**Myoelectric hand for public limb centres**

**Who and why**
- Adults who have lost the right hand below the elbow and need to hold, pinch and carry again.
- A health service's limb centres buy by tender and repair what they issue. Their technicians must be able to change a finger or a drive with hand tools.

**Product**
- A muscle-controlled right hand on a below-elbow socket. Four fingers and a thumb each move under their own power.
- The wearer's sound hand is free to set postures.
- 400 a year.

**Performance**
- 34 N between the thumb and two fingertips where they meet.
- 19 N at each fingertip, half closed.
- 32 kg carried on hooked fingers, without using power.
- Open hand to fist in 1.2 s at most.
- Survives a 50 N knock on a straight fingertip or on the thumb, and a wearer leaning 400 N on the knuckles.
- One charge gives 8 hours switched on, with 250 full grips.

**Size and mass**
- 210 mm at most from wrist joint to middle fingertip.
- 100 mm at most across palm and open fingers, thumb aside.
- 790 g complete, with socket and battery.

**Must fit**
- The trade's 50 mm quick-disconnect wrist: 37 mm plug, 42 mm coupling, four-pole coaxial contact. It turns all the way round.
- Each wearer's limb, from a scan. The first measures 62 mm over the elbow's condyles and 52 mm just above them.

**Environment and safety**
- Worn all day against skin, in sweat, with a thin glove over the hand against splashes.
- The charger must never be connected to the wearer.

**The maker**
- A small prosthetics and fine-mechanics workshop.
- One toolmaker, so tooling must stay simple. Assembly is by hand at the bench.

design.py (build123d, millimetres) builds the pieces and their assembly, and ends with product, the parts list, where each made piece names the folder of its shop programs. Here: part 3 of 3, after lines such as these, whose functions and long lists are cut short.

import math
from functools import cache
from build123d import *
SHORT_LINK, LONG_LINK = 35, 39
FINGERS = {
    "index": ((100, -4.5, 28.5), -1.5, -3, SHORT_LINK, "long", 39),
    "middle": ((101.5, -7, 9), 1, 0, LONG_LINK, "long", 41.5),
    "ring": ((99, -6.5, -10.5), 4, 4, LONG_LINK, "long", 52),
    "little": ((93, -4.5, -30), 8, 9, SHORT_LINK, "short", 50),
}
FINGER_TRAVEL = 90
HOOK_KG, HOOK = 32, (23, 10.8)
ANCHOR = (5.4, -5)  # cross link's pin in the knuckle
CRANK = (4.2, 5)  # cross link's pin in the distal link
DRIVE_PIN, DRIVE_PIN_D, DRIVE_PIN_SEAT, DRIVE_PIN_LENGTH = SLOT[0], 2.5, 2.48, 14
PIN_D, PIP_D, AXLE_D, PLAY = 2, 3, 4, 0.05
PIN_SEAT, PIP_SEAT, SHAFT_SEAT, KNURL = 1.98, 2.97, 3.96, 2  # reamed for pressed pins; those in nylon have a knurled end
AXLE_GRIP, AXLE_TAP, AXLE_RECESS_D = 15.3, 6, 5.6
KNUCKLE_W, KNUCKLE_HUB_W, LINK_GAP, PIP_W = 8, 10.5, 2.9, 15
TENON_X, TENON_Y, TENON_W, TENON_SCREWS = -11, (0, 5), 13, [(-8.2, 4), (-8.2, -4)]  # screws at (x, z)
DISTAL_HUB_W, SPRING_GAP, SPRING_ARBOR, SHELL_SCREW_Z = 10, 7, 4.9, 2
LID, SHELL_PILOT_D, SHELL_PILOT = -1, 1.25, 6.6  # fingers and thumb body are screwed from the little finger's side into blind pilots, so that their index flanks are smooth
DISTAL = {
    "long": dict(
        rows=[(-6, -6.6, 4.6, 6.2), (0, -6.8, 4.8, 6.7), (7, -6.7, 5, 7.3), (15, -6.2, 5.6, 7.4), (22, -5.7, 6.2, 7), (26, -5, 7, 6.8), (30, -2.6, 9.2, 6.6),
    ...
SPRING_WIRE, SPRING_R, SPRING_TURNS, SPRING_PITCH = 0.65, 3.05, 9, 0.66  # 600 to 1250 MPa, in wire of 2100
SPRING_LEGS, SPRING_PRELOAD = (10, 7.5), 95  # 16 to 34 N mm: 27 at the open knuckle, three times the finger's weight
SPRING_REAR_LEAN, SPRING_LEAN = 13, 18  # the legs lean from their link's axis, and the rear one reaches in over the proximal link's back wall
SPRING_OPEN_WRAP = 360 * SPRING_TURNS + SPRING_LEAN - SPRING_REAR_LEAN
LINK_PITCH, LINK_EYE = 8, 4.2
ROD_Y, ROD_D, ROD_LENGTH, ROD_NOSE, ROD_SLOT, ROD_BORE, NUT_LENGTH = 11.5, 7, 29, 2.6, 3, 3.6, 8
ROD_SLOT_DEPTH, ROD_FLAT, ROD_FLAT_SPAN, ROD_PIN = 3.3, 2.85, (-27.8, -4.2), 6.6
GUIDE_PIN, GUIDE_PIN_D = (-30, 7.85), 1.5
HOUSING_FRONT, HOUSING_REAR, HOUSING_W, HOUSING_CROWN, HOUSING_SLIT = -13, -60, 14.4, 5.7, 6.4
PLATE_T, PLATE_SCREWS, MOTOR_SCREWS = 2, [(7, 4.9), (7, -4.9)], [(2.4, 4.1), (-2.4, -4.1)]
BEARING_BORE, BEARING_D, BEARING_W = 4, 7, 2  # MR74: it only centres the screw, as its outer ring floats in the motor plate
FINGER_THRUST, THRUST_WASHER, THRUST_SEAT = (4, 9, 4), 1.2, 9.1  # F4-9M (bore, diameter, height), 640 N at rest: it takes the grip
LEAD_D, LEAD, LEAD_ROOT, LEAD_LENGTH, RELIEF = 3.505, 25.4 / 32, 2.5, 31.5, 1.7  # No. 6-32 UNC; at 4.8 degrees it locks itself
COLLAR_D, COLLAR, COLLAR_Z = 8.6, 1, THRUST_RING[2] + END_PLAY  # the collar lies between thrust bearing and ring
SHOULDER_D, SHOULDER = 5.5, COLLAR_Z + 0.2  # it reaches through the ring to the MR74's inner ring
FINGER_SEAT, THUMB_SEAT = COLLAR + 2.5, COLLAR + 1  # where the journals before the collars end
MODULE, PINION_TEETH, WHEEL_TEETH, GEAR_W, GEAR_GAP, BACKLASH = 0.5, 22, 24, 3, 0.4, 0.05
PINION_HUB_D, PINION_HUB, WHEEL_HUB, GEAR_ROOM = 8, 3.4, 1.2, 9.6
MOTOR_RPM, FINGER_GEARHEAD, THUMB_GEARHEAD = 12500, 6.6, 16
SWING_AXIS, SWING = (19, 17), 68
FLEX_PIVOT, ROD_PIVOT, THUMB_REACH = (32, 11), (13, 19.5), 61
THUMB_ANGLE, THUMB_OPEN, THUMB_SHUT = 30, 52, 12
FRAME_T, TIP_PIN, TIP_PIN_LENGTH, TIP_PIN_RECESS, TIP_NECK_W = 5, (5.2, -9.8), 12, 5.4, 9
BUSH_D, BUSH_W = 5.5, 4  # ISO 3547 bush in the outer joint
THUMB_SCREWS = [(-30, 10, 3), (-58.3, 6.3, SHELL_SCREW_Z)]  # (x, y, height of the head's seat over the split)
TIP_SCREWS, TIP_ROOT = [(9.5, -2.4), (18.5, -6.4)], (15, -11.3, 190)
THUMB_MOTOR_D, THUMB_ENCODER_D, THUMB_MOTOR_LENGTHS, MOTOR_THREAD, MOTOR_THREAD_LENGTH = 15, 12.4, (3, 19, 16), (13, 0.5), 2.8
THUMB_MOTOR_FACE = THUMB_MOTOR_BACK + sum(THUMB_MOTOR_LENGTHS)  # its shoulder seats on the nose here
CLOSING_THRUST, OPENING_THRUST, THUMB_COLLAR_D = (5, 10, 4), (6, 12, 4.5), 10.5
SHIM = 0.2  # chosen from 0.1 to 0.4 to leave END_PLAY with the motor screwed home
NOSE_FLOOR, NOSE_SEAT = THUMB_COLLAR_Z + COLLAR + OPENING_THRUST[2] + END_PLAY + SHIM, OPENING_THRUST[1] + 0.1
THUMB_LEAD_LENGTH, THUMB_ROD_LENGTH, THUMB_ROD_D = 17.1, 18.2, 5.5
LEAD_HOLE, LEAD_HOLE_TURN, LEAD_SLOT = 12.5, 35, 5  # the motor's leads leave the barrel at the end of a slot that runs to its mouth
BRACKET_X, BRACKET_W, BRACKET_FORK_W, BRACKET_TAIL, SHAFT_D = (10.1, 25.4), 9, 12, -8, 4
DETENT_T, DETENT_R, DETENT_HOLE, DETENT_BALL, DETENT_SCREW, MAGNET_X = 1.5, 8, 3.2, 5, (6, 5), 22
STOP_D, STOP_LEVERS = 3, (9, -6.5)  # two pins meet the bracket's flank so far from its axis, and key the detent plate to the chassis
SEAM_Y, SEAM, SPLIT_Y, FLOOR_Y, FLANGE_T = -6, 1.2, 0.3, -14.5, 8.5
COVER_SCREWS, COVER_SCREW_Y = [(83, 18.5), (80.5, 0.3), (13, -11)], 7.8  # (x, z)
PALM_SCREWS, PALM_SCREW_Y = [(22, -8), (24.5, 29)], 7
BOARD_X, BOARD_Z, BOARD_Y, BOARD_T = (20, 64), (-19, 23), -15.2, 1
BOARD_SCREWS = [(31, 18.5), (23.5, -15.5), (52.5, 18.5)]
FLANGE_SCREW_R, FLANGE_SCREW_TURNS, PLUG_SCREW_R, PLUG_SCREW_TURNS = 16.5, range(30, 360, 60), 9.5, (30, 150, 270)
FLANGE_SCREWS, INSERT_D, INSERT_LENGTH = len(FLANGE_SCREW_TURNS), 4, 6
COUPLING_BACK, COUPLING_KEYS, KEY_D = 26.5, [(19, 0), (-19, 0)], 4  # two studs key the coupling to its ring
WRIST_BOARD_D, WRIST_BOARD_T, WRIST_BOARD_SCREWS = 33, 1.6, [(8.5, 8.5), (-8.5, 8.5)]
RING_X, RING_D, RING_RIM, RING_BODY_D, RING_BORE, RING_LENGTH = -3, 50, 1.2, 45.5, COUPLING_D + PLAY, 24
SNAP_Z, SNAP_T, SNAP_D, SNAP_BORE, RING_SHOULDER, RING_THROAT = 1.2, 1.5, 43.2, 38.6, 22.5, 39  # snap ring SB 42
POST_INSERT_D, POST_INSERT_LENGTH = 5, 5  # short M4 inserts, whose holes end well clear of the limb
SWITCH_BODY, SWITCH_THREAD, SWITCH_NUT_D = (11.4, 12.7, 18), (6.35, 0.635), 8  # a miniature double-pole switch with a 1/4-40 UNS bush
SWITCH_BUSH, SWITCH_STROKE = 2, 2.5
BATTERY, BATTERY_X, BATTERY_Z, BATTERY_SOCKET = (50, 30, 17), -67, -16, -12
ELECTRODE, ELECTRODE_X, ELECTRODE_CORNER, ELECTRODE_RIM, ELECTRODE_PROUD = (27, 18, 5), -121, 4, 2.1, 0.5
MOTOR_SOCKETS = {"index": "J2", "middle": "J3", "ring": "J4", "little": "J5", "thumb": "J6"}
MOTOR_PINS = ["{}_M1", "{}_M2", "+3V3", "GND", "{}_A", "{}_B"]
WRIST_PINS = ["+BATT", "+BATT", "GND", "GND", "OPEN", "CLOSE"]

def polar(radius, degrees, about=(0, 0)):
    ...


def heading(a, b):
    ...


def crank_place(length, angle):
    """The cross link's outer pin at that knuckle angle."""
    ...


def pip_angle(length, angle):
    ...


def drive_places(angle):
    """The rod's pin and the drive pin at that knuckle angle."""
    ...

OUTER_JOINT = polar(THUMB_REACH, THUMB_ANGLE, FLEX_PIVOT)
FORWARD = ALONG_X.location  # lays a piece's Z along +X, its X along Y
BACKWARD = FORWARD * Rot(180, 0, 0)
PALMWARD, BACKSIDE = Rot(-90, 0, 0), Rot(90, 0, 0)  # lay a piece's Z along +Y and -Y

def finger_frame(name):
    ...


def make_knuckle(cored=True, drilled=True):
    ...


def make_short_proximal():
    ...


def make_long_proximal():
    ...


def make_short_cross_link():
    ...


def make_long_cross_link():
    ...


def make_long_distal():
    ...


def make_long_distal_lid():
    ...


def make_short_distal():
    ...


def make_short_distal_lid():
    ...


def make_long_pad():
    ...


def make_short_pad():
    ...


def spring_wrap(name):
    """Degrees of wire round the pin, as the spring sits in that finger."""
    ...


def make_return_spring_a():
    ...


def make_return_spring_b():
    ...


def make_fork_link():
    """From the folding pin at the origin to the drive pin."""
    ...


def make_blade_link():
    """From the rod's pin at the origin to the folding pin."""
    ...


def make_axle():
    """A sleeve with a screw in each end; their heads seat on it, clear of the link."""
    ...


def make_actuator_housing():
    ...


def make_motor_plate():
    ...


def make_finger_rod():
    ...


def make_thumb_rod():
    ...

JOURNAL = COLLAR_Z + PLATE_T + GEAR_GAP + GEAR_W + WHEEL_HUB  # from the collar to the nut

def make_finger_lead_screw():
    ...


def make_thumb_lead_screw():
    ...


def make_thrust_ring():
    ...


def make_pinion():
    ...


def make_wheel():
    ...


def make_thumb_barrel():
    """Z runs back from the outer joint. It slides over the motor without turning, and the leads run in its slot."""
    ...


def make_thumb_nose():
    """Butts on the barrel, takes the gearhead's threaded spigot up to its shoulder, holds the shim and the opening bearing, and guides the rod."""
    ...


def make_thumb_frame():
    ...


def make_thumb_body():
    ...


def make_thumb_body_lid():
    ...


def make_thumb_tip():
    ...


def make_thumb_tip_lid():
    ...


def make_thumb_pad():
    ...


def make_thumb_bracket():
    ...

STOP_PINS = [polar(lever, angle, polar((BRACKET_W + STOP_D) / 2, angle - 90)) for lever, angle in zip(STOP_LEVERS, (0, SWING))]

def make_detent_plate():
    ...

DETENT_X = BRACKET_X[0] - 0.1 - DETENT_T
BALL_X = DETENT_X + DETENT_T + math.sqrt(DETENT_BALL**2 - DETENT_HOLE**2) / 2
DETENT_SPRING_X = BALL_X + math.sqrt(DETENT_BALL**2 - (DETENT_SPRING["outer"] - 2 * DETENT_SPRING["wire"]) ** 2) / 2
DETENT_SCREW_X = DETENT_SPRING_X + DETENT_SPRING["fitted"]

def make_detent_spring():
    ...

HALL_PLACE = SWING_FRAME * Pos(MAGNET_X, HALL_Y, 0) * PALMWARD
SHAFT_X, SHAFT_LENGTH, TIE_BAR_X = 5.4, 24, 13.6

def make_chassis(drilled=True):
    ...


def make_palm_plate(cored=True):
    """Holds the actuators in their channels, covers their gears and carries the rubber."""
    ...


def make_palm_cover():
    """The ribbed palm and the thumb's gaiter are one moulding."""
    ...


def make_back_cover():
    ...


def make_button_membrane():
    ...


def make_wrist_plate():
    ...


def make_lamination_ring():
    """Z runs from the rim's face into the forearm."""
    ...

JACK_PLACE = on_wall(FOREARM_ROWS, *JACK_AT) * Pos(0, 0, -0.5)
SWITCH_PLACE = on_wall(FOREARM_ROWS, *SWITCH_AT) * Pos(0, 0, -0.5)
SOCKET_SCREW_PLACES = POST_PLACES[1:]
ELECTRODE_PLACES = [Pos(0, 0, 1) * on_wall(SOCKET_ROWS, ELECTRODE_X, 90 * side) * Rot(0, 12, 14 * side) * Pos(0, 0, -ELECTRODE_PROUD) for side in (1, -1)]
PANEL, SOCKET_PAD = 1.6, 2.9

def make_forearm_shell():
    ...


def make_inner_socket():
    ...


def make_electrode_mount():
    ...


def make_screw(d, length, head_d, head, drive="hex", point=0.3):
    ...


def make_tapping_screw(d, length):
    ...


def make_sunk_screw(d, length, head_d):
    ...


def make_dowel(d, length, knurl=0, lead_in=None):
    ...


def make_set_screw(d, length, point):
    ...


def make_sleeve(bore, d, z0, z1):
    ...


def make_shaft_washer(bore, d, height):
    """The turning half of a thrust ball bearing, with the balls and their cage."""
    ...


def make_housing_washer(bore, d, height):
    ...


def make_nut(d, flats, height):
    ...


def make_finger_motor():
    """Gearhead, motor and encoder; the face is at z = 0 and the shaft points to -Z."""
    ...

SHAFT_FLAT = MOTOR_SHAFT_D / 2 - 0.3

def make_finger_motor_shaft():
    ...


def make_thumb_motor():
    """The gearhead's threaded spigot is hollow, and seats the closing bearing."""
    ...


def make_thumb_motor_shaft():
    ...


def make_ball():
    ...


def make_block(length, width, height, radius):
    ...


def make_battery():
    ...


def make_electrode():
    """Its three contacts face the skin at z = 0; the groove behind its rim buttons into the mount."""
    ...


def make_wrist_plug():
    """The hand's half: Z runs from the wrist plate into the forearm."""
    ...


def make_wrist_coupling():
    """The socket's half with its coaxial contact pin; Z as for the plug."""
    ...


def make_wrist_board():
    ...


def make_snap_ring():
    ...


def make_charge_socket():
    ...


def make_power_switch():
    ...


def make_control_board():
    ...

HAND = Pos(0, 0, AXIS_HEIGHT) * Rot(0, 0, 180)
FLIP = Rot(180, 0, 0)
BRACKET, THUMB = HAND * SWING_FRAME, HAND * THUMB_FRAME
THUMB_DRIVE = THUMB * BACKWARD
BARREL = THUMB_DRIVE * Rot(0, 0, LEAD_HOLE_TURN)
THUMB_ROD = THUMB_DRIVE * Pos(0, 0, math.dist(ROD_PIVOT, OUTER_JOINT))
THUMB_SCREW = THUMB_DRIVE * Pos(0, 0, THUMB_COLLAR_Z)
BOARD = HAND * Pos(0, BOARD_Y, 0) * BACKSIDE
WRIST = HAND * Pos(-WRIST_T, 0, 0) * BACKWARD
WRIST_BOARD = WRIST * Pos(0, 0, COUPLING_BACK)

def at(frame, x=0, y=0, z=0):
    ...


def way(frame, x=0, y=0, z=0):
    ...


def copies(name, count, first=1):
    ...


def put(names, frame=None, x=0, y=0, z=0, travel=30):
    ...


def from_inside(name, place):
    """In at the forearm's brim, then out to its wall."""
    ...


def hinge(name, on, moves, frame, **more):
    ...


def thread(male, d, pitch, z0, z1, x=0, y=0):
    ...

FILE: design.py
class Finger:
    """Where the pieces of one finger and its actuator lie, and how they work together."""

    def __init__(self, name):
        self.name, self.number = name, list(FINGERS).index(name) + 1
        self.length, self.kind, self.angle = FINGERS[name][3:]
        rod_pin, drive_pin = drive_places(self.angle)
        self.base = HAND * finger_frame(name)
        self.proximal = self.base * Rot(0, 0, self.angle)
        self.distal = self.proximal * Pos(self.length, 0) * Rot(0, 0, pip_angle(self.length, self.angle))
        self.wrap = spring_wrap("index" if self.number < 3 else "ring")
        self.spring = self.proximal * Pos(self.length, 0) * Rot(0, 0, SPRING_REAR_LEAN + (SPRING_OPEN_WRAP + pip_angle(self.length, self.angle) - self.wrap) / 2)
        self.cross = self.base * Pos(*ANCHOR) * Rot(0, 0, heading(ANCHOR, crank_place(self.length, self.angle)))
        self.blade = self.base * Pos(*rod_pin) * Rot(0, 0, heading(rod_pin, drive_pin))
        self.fork = self.blade * Pos(LINK_PITCH, 0)
        self.rod = self.base * Pos(*rod_pin) * FORWARD
        self.housing = self.base * Pos(HOUSING_REAR, 0) * FORWARD
        self.screw = self.housing * Pos(ROD_Y, 0, COLLAR_Z)
        self.pinion = self.housing * Pos(0, 0, -PLATE_T - GEAR_GAP) * Rot(0, 180, 0)
        self.stroke = [drive_places(angle)[0][0] - rod_pin[0] for angle in (FINGER_TRAVEL, 0)]

    def __call__(self, *pieces):
        """This finger's copies of those pieces."""
        before = list(FINGERS.values())[:self.number]
        names = []
        for piece in pieces:
            if piece in ("proximal", "cross link"):
                names.append(f"{'Short' if self.length == SHORT_LINK else 'Long'} {piece}-{sum(f[3] == self.length for f in before)}")
            elif piece in ("distal", "distal lid", "pad"):
                names.append(f"{self.kind.title()} {piece}-{sum(f[4] == self.kind for f in before)}")
            elif piece == "spring":
                names.append(f"Return spring {'AABB'[self.number - 1]}-{2 - self.number % 2}")
            else:
                each = {"Shell screw": 3, "Axle screw": 2, "Knuckle screw": 2, "Plate screw": 2, "Motor screw": 2}.get(piece, 1)
                names += copies(piece, each, (self.number - 1) * each + 1)
        return names

    def bodies(self):
        groups = {"proximal": self("proximal", "Joint pin", "spring"), "distal": self("distal", "distal lid", "pad", "Shell screw", "Crank pin"),
                  "cross link": self("cross link"), "link": self("Blade link"), "fork": self("Fork link", "Folding pin", "Drive pin"), "rod": self("Finger rod", "Rod pin"),
                  "screw": self("Finger lead screw", "Bearing inner ring", "Thrust shaft washer", "Wheel", "Wheel nut"), "motor": self("Finger motor shaft", "Pinion", "Set screw")}
        return {f"{self.name} {body}": names for body, names in groups.items()}

    def in_palm(self):
        return self("Knuckle", "Anchor pin", "Axle", "Axle screw", "Knuckle screw", "Actuator housing", "Motor plate", "Finger motor", "Plate screw", "Motor screw",
                    "Bearing outer ring", "Thrust housing washer", "Thrust ring", "Guide pin")

    def joints(self):
        n = self.name
        return [hinge(n, "palm", f"{n} proximal", self.base, range=[-self.angle, FINGER_TRAVEL - self.angle]),
                hinge(f"{n} middle joint", f"{n} proximal", f"{n} distal", self.distal),
                hinge(f"{n} cross link", "palm", f"{n} cross link", self.cross),
                hinge(f"{n} rod", "palm", f"{n} rod", self.rod, type="slide", range=self.stroke),
                hinge(f"{n} link", f"{n} rod", f"{n} link", self.blade),
                hinge(f"{n} fold", f"{n} link", f"{n} fork", self.fork, range=[-110, 0], holds_by="load"),
                hinge(f"{n} screw", "palm", f"{n} screw", self.screw),
                hinge(f"{n} motor", "palm", f"{n} motor", self.housing)]

    def loops(self):
        n, axis = self.name, way(self.base, z=1)
        return [{"between": [f"{n} cross link", f"{n} distal"], "at": at(self.distal, *CRANK), "axis": axis},
                {"between": [f"{n} fork", f"{n} proximal"], "at": at(self.proximal, *DRIVE_PIN), "axis": axis}]

    def couples(self):
        n = self.name
        return [{"follows": f"{n} screw", "drive": f"{n} rod", "ratio": -360 / LEAD, "between": self("Finger lead screw", "Finger rod")},
                {"follows": f"{n} motor", "drive": f"{n} screw", "ratio": -WHEEL_TEETH / PINION_TEETH, "between": self("Pinion", "Wheel")}]

    def joins(self):
        pressed = [("Joint pin", "proximal"), ("Crank pin", "distal"), ("Crank pin", "distal lid"), ("Anchor pin", "Knuckle"), ("Drive pin", "Fork link"),
                   ("Folding pin", "Fork link"), ("Rod pin", "Finger rod"), ("Guide pin", "Actuator housing"), ("Wheel", "Finger lead screw")]
        return [[*self(*pair), "press"] for pair in pressed] + [[*self("pad", "distal"), "glue"]]  # the lid stays dry, and comes off

    def return_spring(self):
        half = SPRING_PITCH * self.wrap / 720
        return {"copy": self("spring")[0], "from": [f"{self.name} proximal", at(self.spring, -SPRING_LEGS[0], -SPRING_R, -half)],
                "to": [f"{self.name} distal", at(self.spring * Rot(0, 0, self.wrap), SPRING_LEGS[1], -SPRING_R, half)]}

    def order(self):
        n, base = self.name, self.base
        return [
            {"group": f"{n} tip", "steps": [
                put(self("distal")), *[put(self(piece), base, z=LID) for piece in ("pad", "spring", "distal lid", "Shell screw")]]},
            {"group": f"{n} finger", "steps": [
                put(self("proximal")), put(self("cross link"), self.cross, 1, travel=50), put(f"@{n} tip", self.proximal, *polar(1, SPRING_LEAN)),
                put(self("Joint pin", "Crank pin"), base, z=1), put(self("Knuckle"), base, -1), put(self("Anchor pin"), base, z=1), put(self("Axle"), base, z=-1),
                *[put(name, base, z=side) for name, side in zip(self("Axle screw"), (1, -1))]]},
            {"group": f"{n} rod", "steps": [
                put(self("Finger rod")), put(self("Blade link"), base, y=1), put(self("Rod pin"), base, z=1), put(self("Fork link"), self.fork, 1), put(self("Folding pin"), base, z=1)]},
            {"group": f"{n} screw", "steps": [
                put(self("Finger lead screw")), put(self("Thrust ring"), base, -1), put(self("Bearing inner ring", "Bearing outer ring"), base, -1),
                put(self("Thrust shaft washer", "Thrust housing washer"), base, 1, travel=40)]},
            {"group": f"{n} motor", "steps": [put(self("Finger motor", "Finger motor shaft")), put(self("Motor plate"), base, -1), put(self("Motor screw"), base, -1)]},
            {"group": f"{n} actuator", "steps": [
                put(self("Actuator housing")), put(f"@{n} rod", base, 1, travel=40), put(self("Guide pin"), base, z=1), put(f"@{n} screw", base, -1, travel=40),
                put(f"@{n} motor", base, -1, travel=65), put(self("Plate screw"), base, -1), put(self("Wheel"), base, -1), put(self("Wheel nut"), base, -1),
                put(self("Pinion"), base, -1), put(self("Set screw"), base, y=-1)]},
            put(f"@{n} finger", base, 1, travel=60), put(self("Knuckle screw"), base, y=1, travel=20),
            {"put": [f"@{n} actuator"], "path": [[22 * v for v in way(base, y=1)], [80 * v for v in way(HAND, z=-1 if n == "little" else 1)]]},
            put(self("Drive pin"), base, z=1)]


fingers = [Finger(name) for name in FINGERS]
short_links, long_links = ([f for f in fingers if f.length == length] for length in (SHORT_LINK, LONG_LINK))
long_tips, little = fingers[:3], fingers[3]


def thumb_stroke(angle):
    return math.dist(ROD_PIVOT, polar(THUMB_REACH, angle, FLEX_PIVOT)) - math.dist(ROD_PIVOT, OUTER_JOINT)


def grip(index, middle, ring, small, thumb, swing=0, wrist=0, seconds=0.9):
    move = {f.name: angle - f.angle for f, angle in zip(fingers, (index, middle, ring, small))} | {f"{f.name} fold": 0 for f in fingers}
    return {"move": move | {"thumb": THUMB_ANGLE - thumb, "thumb swing": swing, "wrist": wrist}, "seconds": seconds}


def made(name, material, finish, **more):
    return {name: {"folder": name.lower().replace(" ", "_"), "material": material, "finish": finish, **more}}


# ---------------------------------------------------------------- wiring
# +BATT: 7.4 V from the pack (4 A slow fuse) through power switch, wrist board, wrist contact and J1; 3.6 A with all motors at their rating.
# The power switch throws both poles of the pack to the hand or to the charge socket, so the 8.4 V charger never reaches the wearer.
# +EMG: from +BATT through the wrist board's 0.1 A resettable fuse, for the two electrodes, 2 mA each.
# +3V3: from the board's regulator U5, 60 mA, for controller, radio, encoders and Hall switch.
# Motors, 0.7 A, limited to 1.33 A (thumb 0.9 A) and cut off 0.2 s after they stall: index and middle on bridge U2 (J2, J3), ring and little on U3 (J4, J5), thumb on U4 (J6); each encoder shares its motor's lead.
# Inputs of the controller U1: encoders, shunts, both electrodes (J1), Hall switch (J7), mode button. The power switch stops all drives; the lead screws hold without a brake.
def course(frame, *points):
    return [at(frame, *point) for point in points]


def terminal(on, by, frame, place, out, row, **more):
    return {"on": on, "by": by, "at": at(frame, *place), "out": way(frame, *out), "row": way(frame, *row), **more}


def tied(to, frame, place, along):
    return {"tie": to, "at": at(frame, *place), "along": way(frame, *along)}


def to_board(name, unit, ref, run, pins, sizes, amps, holds=None, **plug):
    """A unit's own lead, plugged into the control board."""
    return {"name": name, "after": "Board screw-1", "holds": holds or {}, "runs": [["unit", *run, "board"]],
            "ends": {"unit": unit, "board": {"board": "Control board-1", "ref": ref, "keyed": "each lead is cut to reach its own socket", **plug}},
            "wires": [[net, f"unit.{k}", f"board.{k}", size, load] for k, (net, size, load) in enumerate(zip(pins, sizes, amps), 1)]}


def motor_lead(digit, unit, run, insulation="PTFE", holds=None, gauge=30):
    sizes = [f"AWG{gauge} {insulation} {colour}" for colour in ("red", "black")] + [f"AWG32 {insulation} {colour}" for colour in ("orange", "brown", "yellow", "green")]
    return to_board(f"{digit.title()} motor", unit, MOTOR_SOCKETS[digit], run, [net.format(digit.upper()) for net in MOTOR_PINS], sizes, [0.7] * 2 + [0.01] * 4, holds)


def finger_lead(f, length, *points):
    return motor_lead(f.name, terminal(*f("Finger motor"), "lead", f.base, (-17, -5.8, 0), (-0.6, -1, 0), (0, 0, 1), pitch=0.7), [length, *course(HAND, *points)])

def electrode_lead(k, signal):
    """Long enough for the socket to come right out of the shell."""
    side = 3 - 2 * k
    loops = [(x, y * side - 1, z) for x, y, z in ((-97, 22, 10), (-89, 21, -15), (-80, 22, 14), (-70, 20, -14), (-60, 20, 14), (-51, 19, -11), (-42, 18, 8))]
    return {"name": f"Electrode {k}", "after": "@socket",
            "ends": {"electrode": terminal(f"Electrode-{k}", "lead", HAND * ELECTRODE_PLACES[k - 1], (ELECTRODE[0] / 2 - 1, 0, 4.2), (1, 0, 0), (0, 1, 0), pitch=0.9),
                     "wrist": {"board": "Wrist board-1", "ref": f"J{k + 1}", "keyed": "by the signal wire's colour"}},
            "runs": [{"via": ["electrode", 205, *course(HAND, *loops), "wrist"], "cover": "twisted"}],
            "wires": [[net, f"electrode.{pin}", f"wrist.{pin}", f"AWG30 silicone {colour}", 0.01]
                      for pin, (net, colour) in enumerate((("+EMG", "red"), ("GND", "black"), (signal, ("white", "blue")[k - 1])), 1)]}


def harnesses():
    index, middle, ring, small = fingers
    switch = HAND * SWITCH_PLACE
    return [
        finger_lead(index, 26, (76, -15, 24)), finger_lead(middle, 23, (76, -17, 8)), finger_lead(ring, 22, (75, -16.5, -7)), finger_lead(small, 25, (72, -14, -23)),
        motor_lead("thumb", terminal("Thumb motor-1", "lead", BARREL, (-THUMB_MOTOR_D / 2, 0, LEAD_HOLE), (-0.5, 0, 1), (0, 1, 0), pitch=0.75),
                   [54, *course(THUMB, (-20, -8.2, 5.6), (-32, -8.6, 6), (-48, -8, 6.2), (-56, -5.5, 6.8)), "root", 49, *course(BRACKET, (20, 13, 6.5), (17.5, 1, 6.5)),
                    *course(HAND, (14.5, 5, 22.5)), "bay", 25, *course(HAND, (12, -12, 10.5))], "silicone",
                   {"root": tied("Thumb nose-1", THUMB, (-63, -1.5, 5.1), (-1, 0, 0)), "bay": tied("Chassis-1", HAND, (TIE_BAR_X - 1.2, -1, 17), (0, 0, -1))}, 32),
        to_board("Thumb position", terminal("Hall switch-1", "lead", HAND * HALL_PLACE, (-2, 0, 0.75), (-1, 0, 0), (0, 1, 0), pitch=1), "J7",
                 [35, *course(HAND, (17.5, 2, 18), (14, -10, 18.5), (13.5, -16, 19))], ["+3V3", "GND", "OPPOSED"], [f"AWG32 PTFE {colour}" for colour in ("orange", "brown", "grey")], [0.01] * 3),
        # The wrist's crimped contacts are threaded through the flange one by one, and latched into their housing behind the chassis
        to_board("Wrist", terminal("Wrist plug-1", "lead", WRIST, (0, 0, -1), (0, 0, -1), (0, 1, 0), pitch=1), "J1", [35, *course(HAND, (9, -2.5, 0), (10.5, -13, -1.5))], WRIST_PINS,
                 [f"AWG26 PTFE {colour}" for colour in ("red", "red", "black", "black", "white", "blue")], [1.8] * 4 + [0.01] * 2, fitted_in_place=True),
        {"name": "Supply", "after": "Power switch nut-1",
         "ends": {"pack": terminal("Battery-1", "Nano-Fit 2", HAND, (BATTERY_X + BATTERY_SOCKET, 0, BATTERY_Z + BATTERY[2]), (0, 0, 1), (1, 0, 0), fitted_in_place=True,
                                   keyed="its lead reaches only the pack"),
                  "switch": terminal("Power switch-1", "lead", switch, (SWITCH_BODY[0] / 2, 0, -15), (1, 0, 0.1), (0, 1, 0),
                                     pins={str(k + 1): at(switch, SWITCH_BODY[0] / 2, 2.5 * (k % 3 - 1), -13.8 - 2.4 * (k // 3)) for k in range(6)}),
                  "charge": terminal("Charge socket-1", "solder", HAND * JACK_PLACE, (0, -3.2, -11), (0, -1, 0), (1, 0, 0), pitch=2.5),
                  "wrist": {"board": "Wrist board-1", "ref": "J1"}},
         "holds": {"fork": {"at": at(HAND, -88, 0, 22), "along": way(HAND, -1)}},
         "runs": [["pack", 20, "fork", 18, "switch"], ["fork", 46, *course(HAND, (-104, -7, 24), (-116, -8, 27)), "charge"],
                  ["fork", 88, *course(HAND, (-80, -14, 20), (-72, 12, 20), (-63, -10, 15)), "wrist"]],
         "wires": [[net, start, end, f"AWG22 silicone {colour}", amps] for net, start, end, colour, amps in (
             ("PACK+", "pack.1", "switch.2", "red", 3.6), ("PACK-", "pack.2", "switch.5", "black", 3.6), ("+BATT", "switch.1", "wrist.1", "red", 3.6),
             ("GND", "switch.4", "wrist.2", "black", 3.6), ("CHARGE+", "switch.3", "charge.1", "orange", 0.7), ("CHARGE-", "switch.6", "charge.2", "grey", 0.7))]},
        electrode_lead(1, "CLOSE"), electrode_lead(2, "OPEN")]


if __name__ == "__main__":
    knuckle, axle, fork_link, blade_link = make_knuckle(), make_axle(), make_fork_link(), make_blade_link()
    short_proximal, long_proximal = make_short_proximal(), make_long_proximal()
    short_cross_link, long_cross_link = make_short_cross_link(), make_long_cross_link()
    long_distal, long_distal_lid, long_pad = make_long_distal(), make_long_distal_lid(), make_long_pad()
    spring_a, spring_b = make_return_spring_a(), make_return_spring_b()
    housing, motor_plate, finger_rod, lead_screw = make_actuator_housing(), make_motor_plate(), make_finger_rod(), make_finger_lead_screw()
    pinion, wheel, motor, motor_shaft = make_pinion(), make_wheel(), make_finger_motor(), make_finger_motor_shaft()
    inner_ring, outer_ring = make_sleeve(BEARING_BORE, 5.6, 0, BEARING_W), make_sleeve(5.64, BEARING_D, 0, BEARING_W)
    shaft_washer, housing_washer, thrust_ring = make_shaft_washer(*FINGER_THRUST), make_housing_washer(*FINGER_THRUST), make_thrust_ring()
    folding_pin, drive_pin, knurled_pin = make_dowel(PIN_D, 4), make_dowel(DRIVE_PIN_D, DRIVE_PIN_LENGTH), make_dowel(PIN_D, 8, KNURL)
    rod_pin, stop_pin = make_dowel(PIN_D, ROD_PIN, 1.4, 0.1), make_dowel(STOP_D, 8)
    joint_pin, guide_pin, set_screw, wheel_nut = make_dowel(PIP_D, PIP_W, KNURL), make_dowel(GUIDE_PIN_D, 14), make_set_screw(2, 3, 0.25), make_nut(3, 5.5, 2.4)
    axle_screw, plate_screw, flange_screw = make_screw(2.5, 5, 4.7, 1.4), make_sunk_screw(1.6, 5, 3), make_sunk_screw(3, 8, 6.7)
    shell_screw, short_screw, long_screw, palm_screw = make_tapping_screw(1.6, 6), *[make_tapping_screw(2.2, length) for length in (6.5, 12, 13)]
    cover_screw, plug_screw, socket_screw = make_screw(2, 25, 3.8, 2), make_screw(3, 10, 5.5, 3), make_screw(4, 8, 7.6, 2.2)
    small_insert, insert, post_insert = make_sleeve(2, 3, -3, 0), make_sleeve(3, INSERT_D, -INSERT_LENGTH, 0), make_sleeve(4, POST_INSERT_D, -POST_INSERT_LENGTH, 0)
    electrode, electrode_mount, wrist_board_screw = make_electrode(), make_electrode_mount(), make_screw(2, 5, 4, 1.6, "cross")

    assembly = Compound(children=[
        HAND * make_forearm_shell(),  # Forearm shell-1
        HAND * make_inner_socket(),  # Inner socket-1
        *[HAND * place * socket_screw for place in SOCKET_SCREW_PLACES],  # Socket screw
        *[HAND * place * Pos(0, 0, -SOCKET_PAD) * post_insert for place in SOCKET_SCREW_PLACES],  # Socket insert
        *[HAND * place * electrode for place in ELECTRODE_PLACES],  # Electrode
        *[HAND * place * Pos(0, 0, ELECTRODE_RIM) * electrode_mount for place in ELECTRODE_PLACES],  # Electrode mount
        HAND * Pos(BATTERY_X, 0, BATTERY_Z) * make_battery(),  # Battery-1
        HAND * JACK_PLACE * make_charge_socket(),  # Charge socket-1
        HAND * JACK_PLACE * Pos(0, 0, -PANEL - 2) * Rot(0, 0, 30) * make_nut(8, 10, 2),  # Charge socket nut-1
        HAND * SWITCH_PLACE * make_power_switch(),  # Power switch-1
        HAND * SWITCH_PLACE * make_sleeve(SWITCH_THREAD[0], SWITCH_NUT_D, 0, SWITCH_BUSH),  # Power switch nut-1
        HAND * Pos(RING_X, 0) * BACKWARD * make_lamination_ring(),  # Lamination ring-1
        HAND * Pos(RING_X - SNAP_Z, 0) * BACKWARD * make_snap_ring(),  # Snap ring-1
        WRIST * make_wrist_coupling(),  # Wrist coupling-1
        WRIST_BOARD * make_wrist_board(),  # Wrist board-1
        *[WRIST_BOARD * Pos(*place, WRIST_BOARD_T) * wrist_board_screw for place in WRIST_BOARD_SCREWS],  # Wrist board screw
        WRIST * make_wrist_plug(),  # Wrist plug-1
        *[WRIST * Pos(*polar(PLUG_SCREW_R, -a), 6) * plug_screw for a in PLUG_SCREW_TURNS],  # Plug screw
        HAND * FORWARD * make_wrist_plate(),  # Wrist plate-1
        *[WRIST * Pos(*polar(FLANGE_SCREW_R, -a), -0.05) * flange_screw for a in FLANGE_SCREW_TURNS],  # Flange screw
        *[HAND * BACKWARD * Pos(*polar(FLANGE_SCREW_R, -a)) * insert for a in FLANGE_SCREW_TURNS],  # Flange insert
        HAND * make_chassis(),  # Chassis-1
        HAND * make_palm_plate(),  # Palm plate-1
        HAND * make_palm_cover(),  # Palm cover-1
        HAND * make_back_cover(),  # Back cover-1
        HAND * make_button_membrane(),  # Button membrane-1
        *[HAND * Pos(x, COVER_SCREW_Y, z) * PALMWARD * cover_screw for x, z in COVER_SCREWS],  # Cover screw
        *[HAND * Pos(x, FLOOR_Y, z) * PALMWARD * small_insert for x, z in COVER_SCREWS],  # Cover insert
        *[HAND * Pos(x, PALM_SCREW_Y, z) * PALMWARD * palm_screw for x, z in PALM_SCREWS],  # Palm screw
        BOARD * make_control_board(),  # Control board-1
        *[BOARD * Pos(x, z, BOARD_T) * short_screw for x, z in BOARD_SCREWS],  # Board screw
        *[f.base * knuckle for f in fingers],  # Knuckle
        *[f.base * Pos(x, TENON_Y[1], z) * PALMWARD * long_screw for f in fingers for x, z in TENON_SCREWS],  # Knuckle screw
        *[f.proximal * short_proximal for f in short_links],  # Short proximal
        *[f.proximal * long_proximal for f in long_links],  # Long proximal
        *[f.cross * short_cross_link for f in short_links],  # Short cross link
        *[f.cross * long_cross_link for f in long_links],  # Long cross link
        *[f.distal * long_distal for f in long_tips],  # Long distal
        *[f.distal * long_distal_lid for f in long_tips],  # Long distal lid
        *[f.distal * long_pad for f in long_tips],  # Long pad
        little.distal * make_short_distal(),  # Short distal-1
        little.distal * make_short_distal_lid(),  # Short distal lid-1
        little.distal * make_short_pad(),  # Short pad-1
        *[f.distal * Pos(x, y, LID * SHELL_SCREW_Z) * FLIP * shell_screw for f in fingers for x, y in DISTAL[f.kind]["screws"]],  # Shell screw
        *[f.spring * spring_a for f in fingers[:2]],  # Return spring A
        *[f.spring * spring_b for f in fingers[2:]],  # Return spring B
        *[place * Pos(0, 0, -AXLE_GRIP / 2) * axle for place in [f.base for f in fingers] + [THUMB]],  # Axle
        *[place * Rot(turned, 0, 0) * Pos(0, 0, AXLE_GRIP / 2) * axle_screw for place in [f.base for f in fingers] + [THUMB] for turned in (0, 180)],  # Axle screw
        *[f.distal * Pos(0, 0, -PIP_W / 2) * joint_pin for f in fingers],  # Joint pin
        *[f.cross * Pos(0, 0, -4) * knurled_pin for f in fingers],  # Anchor pin
        *[f.distal * Pos(*CRANK, -4) * knurled_pin for f in fingers],  # Crank pin
        *[f.fork * fork_link for f in fingers],  # Fork link
        *[f.blade * blade_link for f in fingers],  # Blade link
        *[f.fork * Pos(0, 0, -2) * folding_pin for f in fingers],  # Folding pin
        *[f.fork * Pos(LINK_PITCH, 0, -DRIVE_PIN_LENGTH / 2) * drive_pin for f in fingers],  # Drive pin
        *[f.blade * Pos(0, 0, -ROD_PIN / 2) * rod_pin for f in fingers],  # Rod pin
        *[f.rod * finger_rod for f in fingers],  # Finger rod
        *[f.housing * housing for f in fingers],  # Actuator housing
        *[f.base * Pos(*GUIDE_PIN, -7) * guide_pin for f in fingers],  # Guide pin
        *[f.screw * lead_screw for f in fingers],  # Finger lead screw
        *[f.screw * Pos(0, 0, -SHOULDER) * FLIP * inner_ring for f in fingers],  # Bearing inner ring
        *[f.screw * Pos(0, 0, -SHOULDER) * FLIP * outer_ring for f in fingers],  # Bearing outer ring
        *[f.screw * Pos(0, 0, COLLAR) * shaft_washer for f in fingers],  # Thrust shaft washer
        *[f.screw * Pos(0, 0, COLLAR) * housing_washer for f in fingers],  # Thrust housing washer
        *[f.housing * Pos(ROD_Y, 0) * thrust_ring for f in fingers],  # Thrust ring
        *[f.housing * motor for f in fingers],  # Finger motor
        *[f.housing * Rot(0, 0, 180) * motor_shaft for f in fingers],  # Finger motor shaft
        *[f.housing * Pos(0, 0, -PLATE_T) * motor_plate for f in fingers],  # Motor plate
        *[f.housing * Pos(*place, 0.05 - PLATE_T) * FLIP * plate_screw for f in fingers for place in PLATE_SCREWS],  # Plate screw
        *[f.housing * Pos(*place, 0.05 - PLATE_T) * FLIP * plate_screw for f in fingers for place in MOTOR_SCREWS],  # Motor screw
        *[f.screw * Pos(0, 0, WHEEL_HUB - JOURNAL) * Rot(0, 0, 180 / WHEEL_TEETH) * wheel for f in fingers],  # Wheel
        *[f.screw * Pos(0, 0, -JOURNAL) * FLIP * wheel_nut for f in fingers],  # Wheel nut
        *[f.pinion * pinion for f in fingers],  # Pinion
        *[f.pinion * Pos(SHAFT_FLAT + 3, 0, GEAR_W + PINION_HUB / 2) * Rot(0, 90, 0) * set_screw for f in fingers],  # Set screw
        BRACKET * make_thumb_bracket(),  # Thumb bracket-1
        BRACKET * Pos(SHAFT_X, 0) * FORWARD * make_dowel(SHAFT_D, SHAFT_LENGTH, KNURL),  # Swing shaft-1
        BRACKET * Pos(DETENT_X, 0) * FORWARD * make_detent_plate(),  # Detent plate-1
        BRACKET * Pos(BALL_X, DETENT_R) * make_ball(),  # Detent ball-1
        BRACKET * Pos(DETENT_SPRING_X, DETENT_R) * FORWARD * make_detent_spring(),  # Detent spring-1
        BRACKET * Pos(DETENT_SCREW_X + DETENT_SCREW[1], DETENT_R) * FORWARD * make_set_screw(*DETENT_SCREW, 0.6),  # Detent screw-1
        *[BRACKET * Pos(SHAFT_X, *place) * FORWARD * stop_pin for place in STOP_PINS],  # Stop pin
        BRACKET * Pos(MAGNET_X, BRACKET_TAIL) * PALMWARD * make_dowel(3, 2),  # Magnet-1
        HAND * HALL_PLACE * make_block(4, 3, 1.5, 0.3),  # Hall switch-1
        BRACKET * Pos(*FLEX_PIVOT, -BRACKET_FORK_W / 2) * make_dowel(PIP_D, BRACKET_FORK_W),  # Flexion pin-1
        BRACKET * Pos(*ROD_PIVOT, -4) * knurled_pin,  # Thumb rod pin-1
        THUMB * make_thumb_frame(),  # Thumb frame-1
        THUMB * make_sleeve(AXLE_D, BUSH_D, -BUSH_W / 2, BUSH_W / 2),  # Thumb bush-1
        THUMB * make_thumb_tip(),  # Thumb tip-1
        THUMB * make_thumb_tip_lid(),  # Thumb tip lid-1
        THUMB * make_thumb_pad(),  # Thumb pad-1
        THUMB * Pos(*TIP_PIN, -TIP_PIN_LENGTH / 2) * make_dowel(PIN_D, TIP_PIN_LENGTH, KNURL),  # Tip pin-1
        *[THUMB * Pos(x, y, SHELL_SCREW_Z) * shell_screw for x, y in TIP_SCREWS],  # Tip screw
        THUMB * make_thumb_body(),  # Thumb body-1
        THUMB * make_thumb_body_lid(),  # Thumb body lid-1
        *[THUMB * Pos(x, y, LID * seat) * FLIP * shell_screw for x, y, seat in THUMB_SCREWS],  # Body screw
        BARREL * make_thumb_barrel(),  # Thumb barrel-1
        THUMB_DRIVE * make_thumb_nose(),  # Thumb nose-1
        THUMB_DRIVE * make_thumb_motor(),  # Thumb motor-1
        THUMB_DRIVE * make_thumb_motor_shaft(),  # Thumb motor shaft-1
        THUMB_SCREW * make_thumb_lead_screw(),  # Thumb lead screw-1
        THUMB_SCREW * FLIP * make_shaft_washer(*CLOSING_THRUST),  # Closing shaft washer-1
        THUMB_SCREW * FLIP * make_housing_washer(*CLOSING_THRUST),  # Closing housing washer-1
        THUMB_SCREW * Pos(0, 0, COLLAR) * make_shaft_washer(*OPENING_THRUST),  # Opening shaft washer-1
        THUMB_SCREW * Pos(0, 0, COLLAR) * make_housing_washer(*OPENING_THRUST),  # Opening housing washer-1
        THUMB_DRIVE * Pos(0, 0, NOSE_FLOOR - SHIM) * make_sleeve(*OPENING_THRUST[:2], 0, SHIM),  # Thumb shim-1
        THUMB_ROD * make_thumb_rod(),  # Thumb rod-1
    ])

    BLACK, FILLED, STAINLESS, ALLOY, HARD_ALLOY = "#1b1c22 plastic", "PA6-GF30", "stainless steel 303", "aluminium 6061-T6", "aluminium 7075-T6"
    finger_motor = f"DC gear motor, coreless, 12 mm, 7.4 V 0.7 A, 3.9 mN m, 2.2 A at stall, {MOTOR_RPM} rpm, {FINGER_GEARHEAD}:1, with encoder"
    thumb_motor = f"DC gear motor, coreless, 15 x 38 mm, 7.4 V 0.7 A, 3.9 mN m, 2.2 A at stall, {MOTOR_RPM} rpm, {THUMB_GEARHEAD}:1, with encoder"
    wrist_set = "quick-disconnect prosthetic wrist 50 mm, with serrated rim, ball lock, detent and four-pole coaxial contact"
    pieces = (
        made("Forearm shell", "PA12", "#c8977a paint", inside="#9a7150 plastic") | made("Inner socket", "PA12", "#b9b4ab paint", inside="#9a7150 plastic")
        | made("Lamination ring", ALLOY, "aluminium") | made("Wrist plate", ALLOY, "black anodised")
        | made("Chassis", FILLED, BLACK) | made("Palm plate", FILLED, BLACK) | made("Back cover", "PC-ABS", BLACK)
        | made("Palm cover", "rubber CR", "black rubber") | made("Button membrane", "rubber CR", "black rubber")
        | made("Control board", "FR4", "green plastic") | made("Wrist board", "FR4", "green plastic") | made("Electrode mount", "rubber CR", "black rubber")
        | made("Knuckle", FILLED, BLACK) | made("Short proximal", FILLED, BLACK) | made("Long proximal", FILLED, BLACK)
        | made("Short cross link", HARD_ALLOY, "black anodised") | made("Long cross link", HARD_ALLOY, "black anodised")
        | made("Long distal", FILLED, BLACK) | made("Long distal lid", FILLED, BLACK) | made("Long pad", "rubber CR", "black rubber")
        | made("Short distal", FILLED, BLACK) | made("Short distal lid", FILLED, BLACK) | made("Short pad", "rubber CR", "black rubber")
        | made("Return spring A", "stainless spring steel 301", "stainless steel", flexible=True)
        | made("Return spring B", "stainless spring steel 301", "stainless steel", flexible=True)
        | made("Axle", STAINLESS, "stainless steel") | made("Fork link", "brass C360", "brass") | made("Blade link", "brass C360", "brass")
        | made("Finger rod", "phosphor bronze", "nickel", threads=[thread(False, LEAD_D, LEAD, -ROD_LENGTH, NUT_LENGTH - ROD_LENGTH)])
        | made("Thumb rod", "phosphor bronze", "bronze", threads=[thread(False, LEAD_D, LEAD, -THUMB_ROD_LENGTH, NUT_LENGTH - THUMB_ROD_LENGTH)])
        | made("Finger lead screw", STAINLESS, "stainless steel", threads=[thread(True, LEAD_D, LEAD, FINGER_SEAT + RELIEF, LEAD_LENGTH)])
        | made("Thumb lead screw", STAINLESS, "stainless steel", threads=[thread(True, LEAD_D, LEAD, THUMB_SEAT + RELIEF, THUMB_LEAD_LENGTH)])
        | made("Actuator housing", "aluminium 6063-T6", "black anodised") | made("Motor plate", ALLOY, "aluminium")
        | made("Pinion", STAINLESS, "stainless steel") | made("Wheel", "brass C360", "brass") | made("Thrust ring", "phosphor bronze", "bronze")
        | made("Thumb bracket", HARD_ALLOY, "aluminium") | made("Detent plate", "stainless steel 420", "stainless steel")
        | made("Detent spring", "spring steel", "steel") | made("Thumb frame", HARD_ALLOY, "aluminium")
        | made("Thumb tip", FILLED, BLACK) | made("Thumb tip lid", FILLED, BLACK) | made("Thumb pad", "rubber CR", "black rubber")
        | made("Thumb body", FILLED, BLACK) | made("Thumb body lid", FILLED, BLACK)
        | made("Thumb barrel", ALLOY, "black anodised") | made("Thumb nose", ALLOY, "aluminium")
        | {name: {"bought": size} for size, names in {
            "ISO7380 M4x8": ["Socket screw"], "ISO7045 M2x5": ["Wrist board screw"], "ISO4762 M3x10": ["Plug screw"], "ISO4762 M2x25": ["Cover screw"],
            "ISO10642 M3x8": ["Flange screw"], "ISO4026 M2x3": ["Set screw"], "ISO4032 M3": ["Wheel nut"],
            "INSERT M3x6": ["Flange insert"], "INSERT M4x5": ["Socket insert"], "INSERT M2x3": ["Cover insert"],
            "TAPPING 2.2x13": ["Palm screw"], "TAPPING 2.2x6.5": ["Board screw"], "TAPPING 1.6x6": ["Shell screw", "Tip screw", "Body screw"],
            "ISO4026 M6x5": ["Detent screw"], "BALL 5": ["Detent ball"], "MAGNET 3x2": ["Magnet"]}.items() for name in names}
        | {name: {"bought": f"hardened dowel pin DIN 6325, {size}", "material": "stainless steel 420", "finish": "stainless steel"} for name, size in {
            "Folding pin": "2 x 4", "Drive pin": "2.5 x 14", "Flexion pin": "3 x 12"}.items()}
        | {name: {"bought": f"hardened pin, knurled at one end, {size}", "material": "stainless steel 420", "finish": "stainless steel"} for name, size in {
            "Rod pin": "2 x 6.6", "Thumb rod pin": "2 x 8", "Anchor pin": "2 x 8", "Crank pin": "2 x 8", "Tip pin": "2 x 12", "Joint pin": "3 x 15", "Swing shaft": "4 x 24"}.items()}
        | {name: {"bought": "ball bearing MR74, 4 x 7 x 2", "finish": "steel", "grams": 0.12} for name in ("Bearing inner ring", "Bearing outer ring")}
        | {f"{use} {half} washer": {"bought": f"thrust ball bearing {size}", "finish": "steel", "grams": grams} for use, size, *masses in (
            ("Thrust", "F4-9M, 4 x 9 x 4", 0.8, 0.45), ("Closing", "F5-10M, 5 x 10 x 4", 0.85, 0.5), ("Opening", "F6-12M, 6 x 12 x 4.5", 1.4, 0.8))
           for half, grams in zip(("shaft", "housing"), masses)}
        | {name: {"bought": "countersunk screw ISO 7046, 1.6 x 5", "material": "stainless steel 304", "finish": "stainless steel", "grams": 0.1,
                  "threads": [thread(True, 1.6, 0.35, -0.7, -5)]} for name in ("Plate screw", "Motor screw")}
        | {"Knuckle screw": {"bought": "TAPPING 2.2x12", "finish": "blackened steel"},
           "Axle screw": {"bought": "ISO7380 M2.5x5", "finish": "stainless steel"},
           "Stop pin": {"bought": "spring pin ISO 8752, 3 x 8", "material": "spring steel", "finish": "steel", "grams": 0.3},
           "Guide pin": {"bought": "spring pin ISO 8752, 1.5 x 14", "material": "spring steel", "finish": "steel", "grams": 0.1},
           "Thumb bush": {"bought": "wrapped bronze bush ISO 3547, 4 x 5.5 x 4", "material": "phosphor bronze", "finish": "bronze", "grams": 0.4},
           "Finger motor": {"bought": finger_motor, "finish": "steel", "grams": 25, "threads": [thread(False, 1.6, 0.35, 0, 4, *place) for place in MOTOR_SCREWS]},
           "Finger motor shaft": {"bought": finger_motor, "finish": "steel", "grams": 0.8},
           "Thumb motor": {"bought": thumb_motor, "finish": "steel", "grams": 31, "threads": [thread(True, *MOTOR_THREAD, THUMB_MOTOR_FACE, THUMB_MOTOR_FACE + MOTOR_THREAD_LENGTH)]},
           "Thumb shim": {"bought": "shim washer DIN 988, 6 x 12 x 0.2", "material": "spring steel", "finish": "steel", "grams": 0.13},
           "Thumb motor shaft": {"bought": thumb_motor, "finish": "steel", "grams": 0.45},
           "Wrist plug": {"bought": wrist_set, "finish": "steel", "grams": 55},
           "Wrist coupling": {"bought": wrist_set, "finish": "steel", "grams": 45,
                              "threads": [thread(False, 2, 0.4, COUPLING_BACK, COUPLING_BACK - 4, *place) for place in WRIST_BOARD_SCREWS]},
           "Snap ring": {"bought": "snap ring for bores SB 42, 42 x 1.5", "material": "spring steel", "finish": "steel", "grams": 3.3, "flexible": True},
           "Battery": {"bought": "lithium polymer pack 7.4 V 1300 mAh with protection circuit, thermal cut-out and 4 A fuse", "finish": "#2b4a8c plastic", "grams": 58},
           "Charge socket": {"bought": "JACK 5.5x2.1", "finish": "chrome"},
           "Charge socket nut": {"bought": "panel nut 8 x 1", "finish": "nickel", "grams": 0.6, "threads": [thread(False, 8, 1, 0, 2)]},
           "Power switch": {"bought": "miniature latching push switch, double-pole changeover, sealed, 12 V 5 A, with leads", "finish": "black plastic", "grams": 6,
                            "threads": [thread(True, *SWITCH_THREAD, -PANEL, SWITCH_BUSH)]},
           "Power switch nut": {"bought": "round dress nut 1/4-40 UNS", "finish": "blackened steel", "grams": 0.3, "threads": [thread(False, *SWITCH_THREAD, 0, SWITCH_BUSH)]},
           "Electrode": {"bought": "myoelectric electrode with amplifier, low profile, 5 to 9 V, 27 x 18 x 5", "finish": "#d9c7ae plastic", "grams": 4.5},
           "Hall switch": {"bought": "Hall switch 3.3 V, flat TO-92, with leads", "finish": "black plastic", "grams": 0.1}})

    thumb_order = [
        {"group": "thumb screw", "steps": [
            put("Thumb lead screw-1"), put(["Opening shaft washer-1", "Opening housing washer-1"], THUMB, -1), put(["Closing shaft washer-1", "Closing housing washer-1"], THUMB, 1)]},
        {"group": "thumb actuator", "steps": [
            put("Thumb nose-1"), put("Thumb shim-1", THUMB, 1), put("@thumb screw", THUMB, 1), put(["Thumb motor-1", "Thumb motor shaft-1"], THUMB, 1),
            put("Thumb barrel-1", THUMB, 1, travel=50), put("Thumb rod-1", THUMB, -1)]},
        {"group": "bracket", "steps": [put("Thumb bracket-1"), put("Magnet-1", BRACKET, y=-1)]},
        {"group": "thumb", "steps": [
            put("Thumb frame-1"), put("Thumb bush-1", THUMB, z=1), put("Thumb tip-1", THUMB, z=-1), put("Thumb pad-1", THUMB, z=1), put("Thumb tip lid-1", THUMB, z=1),
            put(["Tip pin-1", *copies("Tip screw", 2)], THUMB, z=1), put("@thumb actuator", THUMB, -1, 0.3), put("Axle-5", THUMB, z=-1),
            put("Axle screw-9", THUMB, z=1), put("Axle screw-10", THUMB, z=-1)]},
        put("@bracket", BRACKET, y=1, travel=70), put("Swing shaft-1", BRACKET, 1, travel=26),
        *[put(name, BRACKET, 1) for name in ("Detent ball-1", "Detent spring-1", "Detent screw-1")],
        put("@thumb", BRACKET, y=1, travel=70), put(["Flexion pin-1", "Thumb rod pin-1"], THUMB, z=1)]

    product = {
        "name": "Five-motor myoelectric hand on a below-elbow socket",
        "yearly": 400,
        "pieces": pieces,
        "bodies": {
            "forearm": ["Forearm shell-1"],
            "palm": ["Chassis-1", "Palm plate-1", "Palm cover-1", "Back cover-1", "Button membrane-1", "Control board-1", "Wrist plate-1", "Wrist plug-1", "Swing shaft-1",
                     "Detent plate-1", "Hall switch-1", *copies("Stop pin", 2), *copies("Plug screw", 3), *copies("Flange screw", FLANGE_SCREWS), *copies("Flange insert", FLANGE_SCREWS),
                     *copies("Cover screw", 3), *copies("Cover insert", 3), *copies("Palm screw", 2), *copies("Board screw", 3), *[name for f in fingers for name in f.in_palm()]],
            **{body: names for f in fingers for body, names in f.bodies().items()},
            "thumb bracket": ["Thumb bracket-1", "Magnet-1", "Flexion pin-1", "Detent spring-1", "Detent screw-1"],
            "detent ball": ["Detent ball-1"],
            "thumb tip": ["Thumb frame-1", "Thumb bush-1", "Thumb tip-1", "Thumb tip lid-1", "Thumb pad-1", "Tip pin-1", *copies("Tip screw", 2)],
            "thumb body": ["Thumb barrel-1", "Thumb nose-1", "Thumb motor-1", "Thumb shim-1", "Thumb body-1", "Thumb body lid-1", "Axle-5", *copies("Axle screw", 2, 9),
                           "Closing housing washer-1", "Opening housing washer-1", *copies("Body screw", 2)],
            "thumb rod": ["Thumb rod-1", "Thumb rod pin-1"],
            "thumb screw": ["Thumb lead screw-1", "Closing shaft washer-1", "Opening shaft washer-1", "Thumb motor shaft-1"]},
        "joins": [
            # Axle, plate, motor, set and wrist screws, wheel nuts and the thumb motor's spigot also take thread locker
            *[join for f in fingers for join in f.joins()],
            # The inserts are knurled and melted in
            *[[name, "Chassis-1", "press"] for name in copies("Flange insert", FLANGE_SCREWS) + ["Swing shaft-1"]],
            *[[name, "Back cover-1", "press"] for name in copies("Cover insert", 3)],
            *[[name, "Inner socket-1", "press"] for name in copies("Socket insert", 3)],
            *[[name, "Inner socket-1", "glue"] for name in copies("Electrode mount", 2)],
            *[[name, mount, "snap"] for name, mount in zip(copies("Electrode", 2), copies("Electrode mount", 2))],
            ["Lamination ring-1", "Forearm shell-1", "glue"], ["Wrist board-1", "Wrist coupling-1", "solder"],
            ["Battery-1", "Forearm shell-1", "glue"],  # self-adhesive hook-and-loop tape, from which the pack pulls off
            ["Palm cover-1", "Thumb body-1", "snap"], ["Palm cover-1", "Thumb body lid-1", "snap"],  # the gaiter's cuff
            ["Palm cover-1", "Palm plate-1", "snap"], ["Button membrane-1", "Back cover-1", "glue"], ["Hall switch-1", "Chassis-1", "glue"],
            *[[pin, name, "press"] for pin in copies("Stop pin", 2) for name in ("Detent plate-1", "Chassis-1")],
            ["Flexion pin-1", "Thumb bracket-1", "press"], ["Magnet-1", "Thumb bracket-1", "glue"],
            ["Tip pin-1", "Thumb frame-1", "press"], ["Tip pin-1", "Thumb tip-1", "press"], ["Tip pin-1", "Thumb tip lid-1", "press"],
            ["Thumb pad-1", "Thumb tip-1", "glue"], ["Thumb bush-1", "Thumb frame-1", "press"],
            ["Thumb barrel-1", "Thumb nose-1", "glue"],
            ["Thumb rod pin-1", "Thumb rod-1", "press"]],
        "joints": [
            hinge("wrist", "forearm", "palm", WRIST, holds_by=["Wrist plug-1", "Wrist coupling-1"]),
            *[joint for f in fingers for joint in f.joints()],
            hinge("thumb swing", "palm", "thumb bracket", BRACKET * Pos(18, 0) * FORWARD, range=[0, SWING], holds_by=["Detent ball-1", "Detent plate-1"],
                  after={"thumb": -15}),
            hinge("detent", "thumb bracket", "detent ball", BRACKET * Pos(BALL_X, DETENT_R) * FORWARD, type="slide", range=[0, 0.65]),
            hinge("thumb", "thumb bracket", "thumb tip", BRACKET * Pos(*FLEX_PIVOT) * FLIP, range=[THUMB_ANGLE - THUMB_OPEN, THUMB_ANGLE - THUMB_SHUT]),
            hinge("thumb outer joint", "thumb tip", "thumb body", THUMB),
            hinge("thumb rod", "thumb body", "thumb rod", THUMB_ROD, type="slide", range=[thumb_stroke(THUMB_OPEN), thumb_stroke(THUMB_SHUT)]),
            hinge("thumb screw", "thumb body", "thumb screw", THUMB_DRIVE * Pos(0, 0, THUMB_MOTOR_FACE))],
        "stops": [{"joint": "thumb swing", "at": angle, "between": [pin, "Thumb bracket-1"]} for pin, angle in zip(copies("Stop pin", 2), (0, SWING))]
                 + [{"joint": f.name, "at": -f.angle, "between": f("proximal", "Knuckle")} for f in fingers],
        "loops": [*[loop for f in fingers for loop in f.loops()], {"between": ["thumb rod", "thumb bracket"], "at": at(THUMB_ROD), "axis": way(THUMB, z=1)}],
        "couples": [*[couple for f in fingers for couple in f.couples()],
                    {"follows": "thumb screw", "drive": "thumb rod", "ratio": -360 / LEAD, "between": ["Thumb lead screw-1", "Thumb rod-1"]}],
        "followers": [{"joint": "detent", "between": ["Detent ball-1", "Detent plate-1"], "toward": -1}],
        "springs": [*[f.return_spring() for f in fingers],
                    {"copy": "Detent spring-1", "from": ["detent ball", at(BRACKET, DETENT_SPRING_X, DETENT_R)],
                     "to": ["thumb bracket", at(BRACKET, DETENT_SCREW_X, DETENT_R)]}],
        # The cover's gaiter is a rubber bellows, stretched by a tenth at full swing: the rest stays on the palm, and only the cuff goes with the thumb body
        "slings": [["Palm cover-1", "palm", "thumb body"]],
        "bends": [["Palm cover-1", name] for name in ("Thumb bracket-1", "Flexion pin-1", "Thumb frame-1", "Thumb rod-1")],  # they push the gaiter before them; the pin is flush with the bracket's ears
        "harnesses": harnesses(),

        # Lead screws, rods, gears, bearings, pivots and the detent run in lithium grease with PTFE: friction 0.1, and 0.30 N mm on a screw for each newton of thrust.
        # The motors give 5.6 N mm an ampere. At its 1.33 A limit a finger's screw (7.2:1, 85%) pulls 150 N on a lever of 11 to 15.6 mm: 21 N at the pad in the tripod grip.
        # At 0.9 A the thumb's (16:1, 75%) pushes 200 N on 9.5 to 18 mm. Both are rated at their levers as posed, 14 and 13.7 mm
        "drives": [*[{"joint": f.name, "by": f("Finger motor", "Finger motor shaft"), "rated": 1.1, "peak": 2.1, "speed": 96} for f in fingers],
                   {"joint": "thumb", "by": ["Thumb motor-1", "Thumb motor shaft-1"], "rated": 2.1, "peak": 2.7, "speed": 43}],
        "tools": [{"on": f("proximal")[0], "at": at(f.proximal, *HOOK), "payload_kg": HOOK_KG / len(fingers)} for f in fingers],
        "order": [
            {"group": "back", "steps": [put("Back cover-1"), put(copies("Cover insert", 3), HAND, y=1), put("Button membrane-1", HAND, y=-1)]},
            {"group": "detent plate", "steps": [put("Detent plate-1"), put(copies("Stop pin", 2), HAND, 1)]},
            {"group": "hand", "steps": [
                put("Chassis-1"), put(copies("Flange insert", FLANGE_SCREWS), HAND, -1), put("Wrist plate-1", HAND, -1), put(copies("Flange screw", FLANGE_SCREWS), HAND, -1),
                put("Wrist plug-1", HAND, -1), put(copies("Plug screw", 3), HAND, -1), put("Hall switch-1", HAND, y=1),
                {"put": ["@detent plate"], "path": [[-4, 0, 0], [0, -40, 0]]},
                *[step for f in fingers[::-1] for step in f.order()],
                {"put": ["Palm plate-1"], "path": [[0, -24, 0], [0, 0, -100]]}, put(copies("Palm screw", 2), HAND, y=1, travel=20), *thumb_order,
                put("Control board-1", HAND, y=-1), put(copies("Board screw", 3), HAND, y=-1), put("@back", HAND, y=-1),
                put("Thumb body-1", THUMB, z=-LID), put("Thumb body lid-1", THUMB, z=LID), put(copies("Body screw", 2), THUMB, z=LID),
                *[{"put": [name], "path": [[0, -32, 0], [0, 0, z]]} for name, z in zip(copies("Cover screw", 2), (80, -80))], put("Cover screw-3", HAND, y=1, travel=70),
                put("Palm cover-1", THUMB, 1, travel=150)]},
            *[{"group": f"electrode {k}", "steps": [put(f"Electrode-{k}"), put(f"Electrode mount-{k}", HAND * place, z=1)]} for k, place in enumerate(ELECTRODE_PLACES, 1)],
            {"group": "coupling", "steps": [put("Wrist coupling-1"), put("Wrist board-1", WRIST, z=1), put(copies("Wrist board screw", 2), WRIST, z=1)]},
            {"group": "socket", "steps": [
                put("Inner socket-1"), *[put(name, HAND * place, z=1) for name, place in zip(copies("Socket insert", 3), SOCKET_SCREW_PLACES)],
                *[put(f"@electrode {k}", HAND * place, -0.2, z=1) for k, place in enumerate(ELECTRODE_PLACES, 1)]]},
            put("Forearm shell-1"), put("Lamination ring-1", HAND, 1), put("Battery-1", HAND, -1, travel=170),
            put("Charge socket-1", HAND * JACK_PLACE, z=1), from_inside("Charge socket nut-1", JACK_PLACE),
            from_inside("Power switch-1", SWITCH_PLACE), put("Power switch nut-1", HAND * SWITCH_PLACE, z=1),
            put("@socket", HAND, -1, travel=120), *[put(name, HAND * place, z=1) for name, place in zip(copies("Socket screw", 3), SOCKET_SCREW_PLACES)],
            put("@coupling", HAND, 1, travel=45), put("Snap ring-1", HAND, 1), put("@hand", HAND, 1)],
        "show": [grip(0, 0, 0, 0, THUMB_OPEN), grip(62, 62, 64, 66, 50), grip(0, 0, 0, 0, THUMB_OPEN), grip(0, 62, 64, 66, 45, SWING),
                 grip(60, 62, 64, 66, 20.5, SWING), grip(0, 0, 0, 0, THUMB_OPEN, SWING), grip(0, 0, 0, 0, THUMB_OPEN, wrist=-40),
                 grip(*[f.angle for f in fingers], THUMB_ANGLE)],
        "stands": False, "mounted": ["Inner socket-1"],
        "spec": {"grams": 790, "volts": 7.4, "watts": 26,
                 "loads": [*[{"on": f("pad")[0], "newtons": 19, "way": way(f.distal, 0.3, -1)} for f in fingers], {"on": "Thumb pad-1", "newtons": 34, "way": way(THUMB, y=1)},
                           *[{"on": f("proximal")[0], "newtons": round(9.81 * HOOK_KG / len(fingers), 1), "way": way(f.proximal, y=-1), "at": at(f.proximal, *HOOK)} for f in fingers]]},
    }
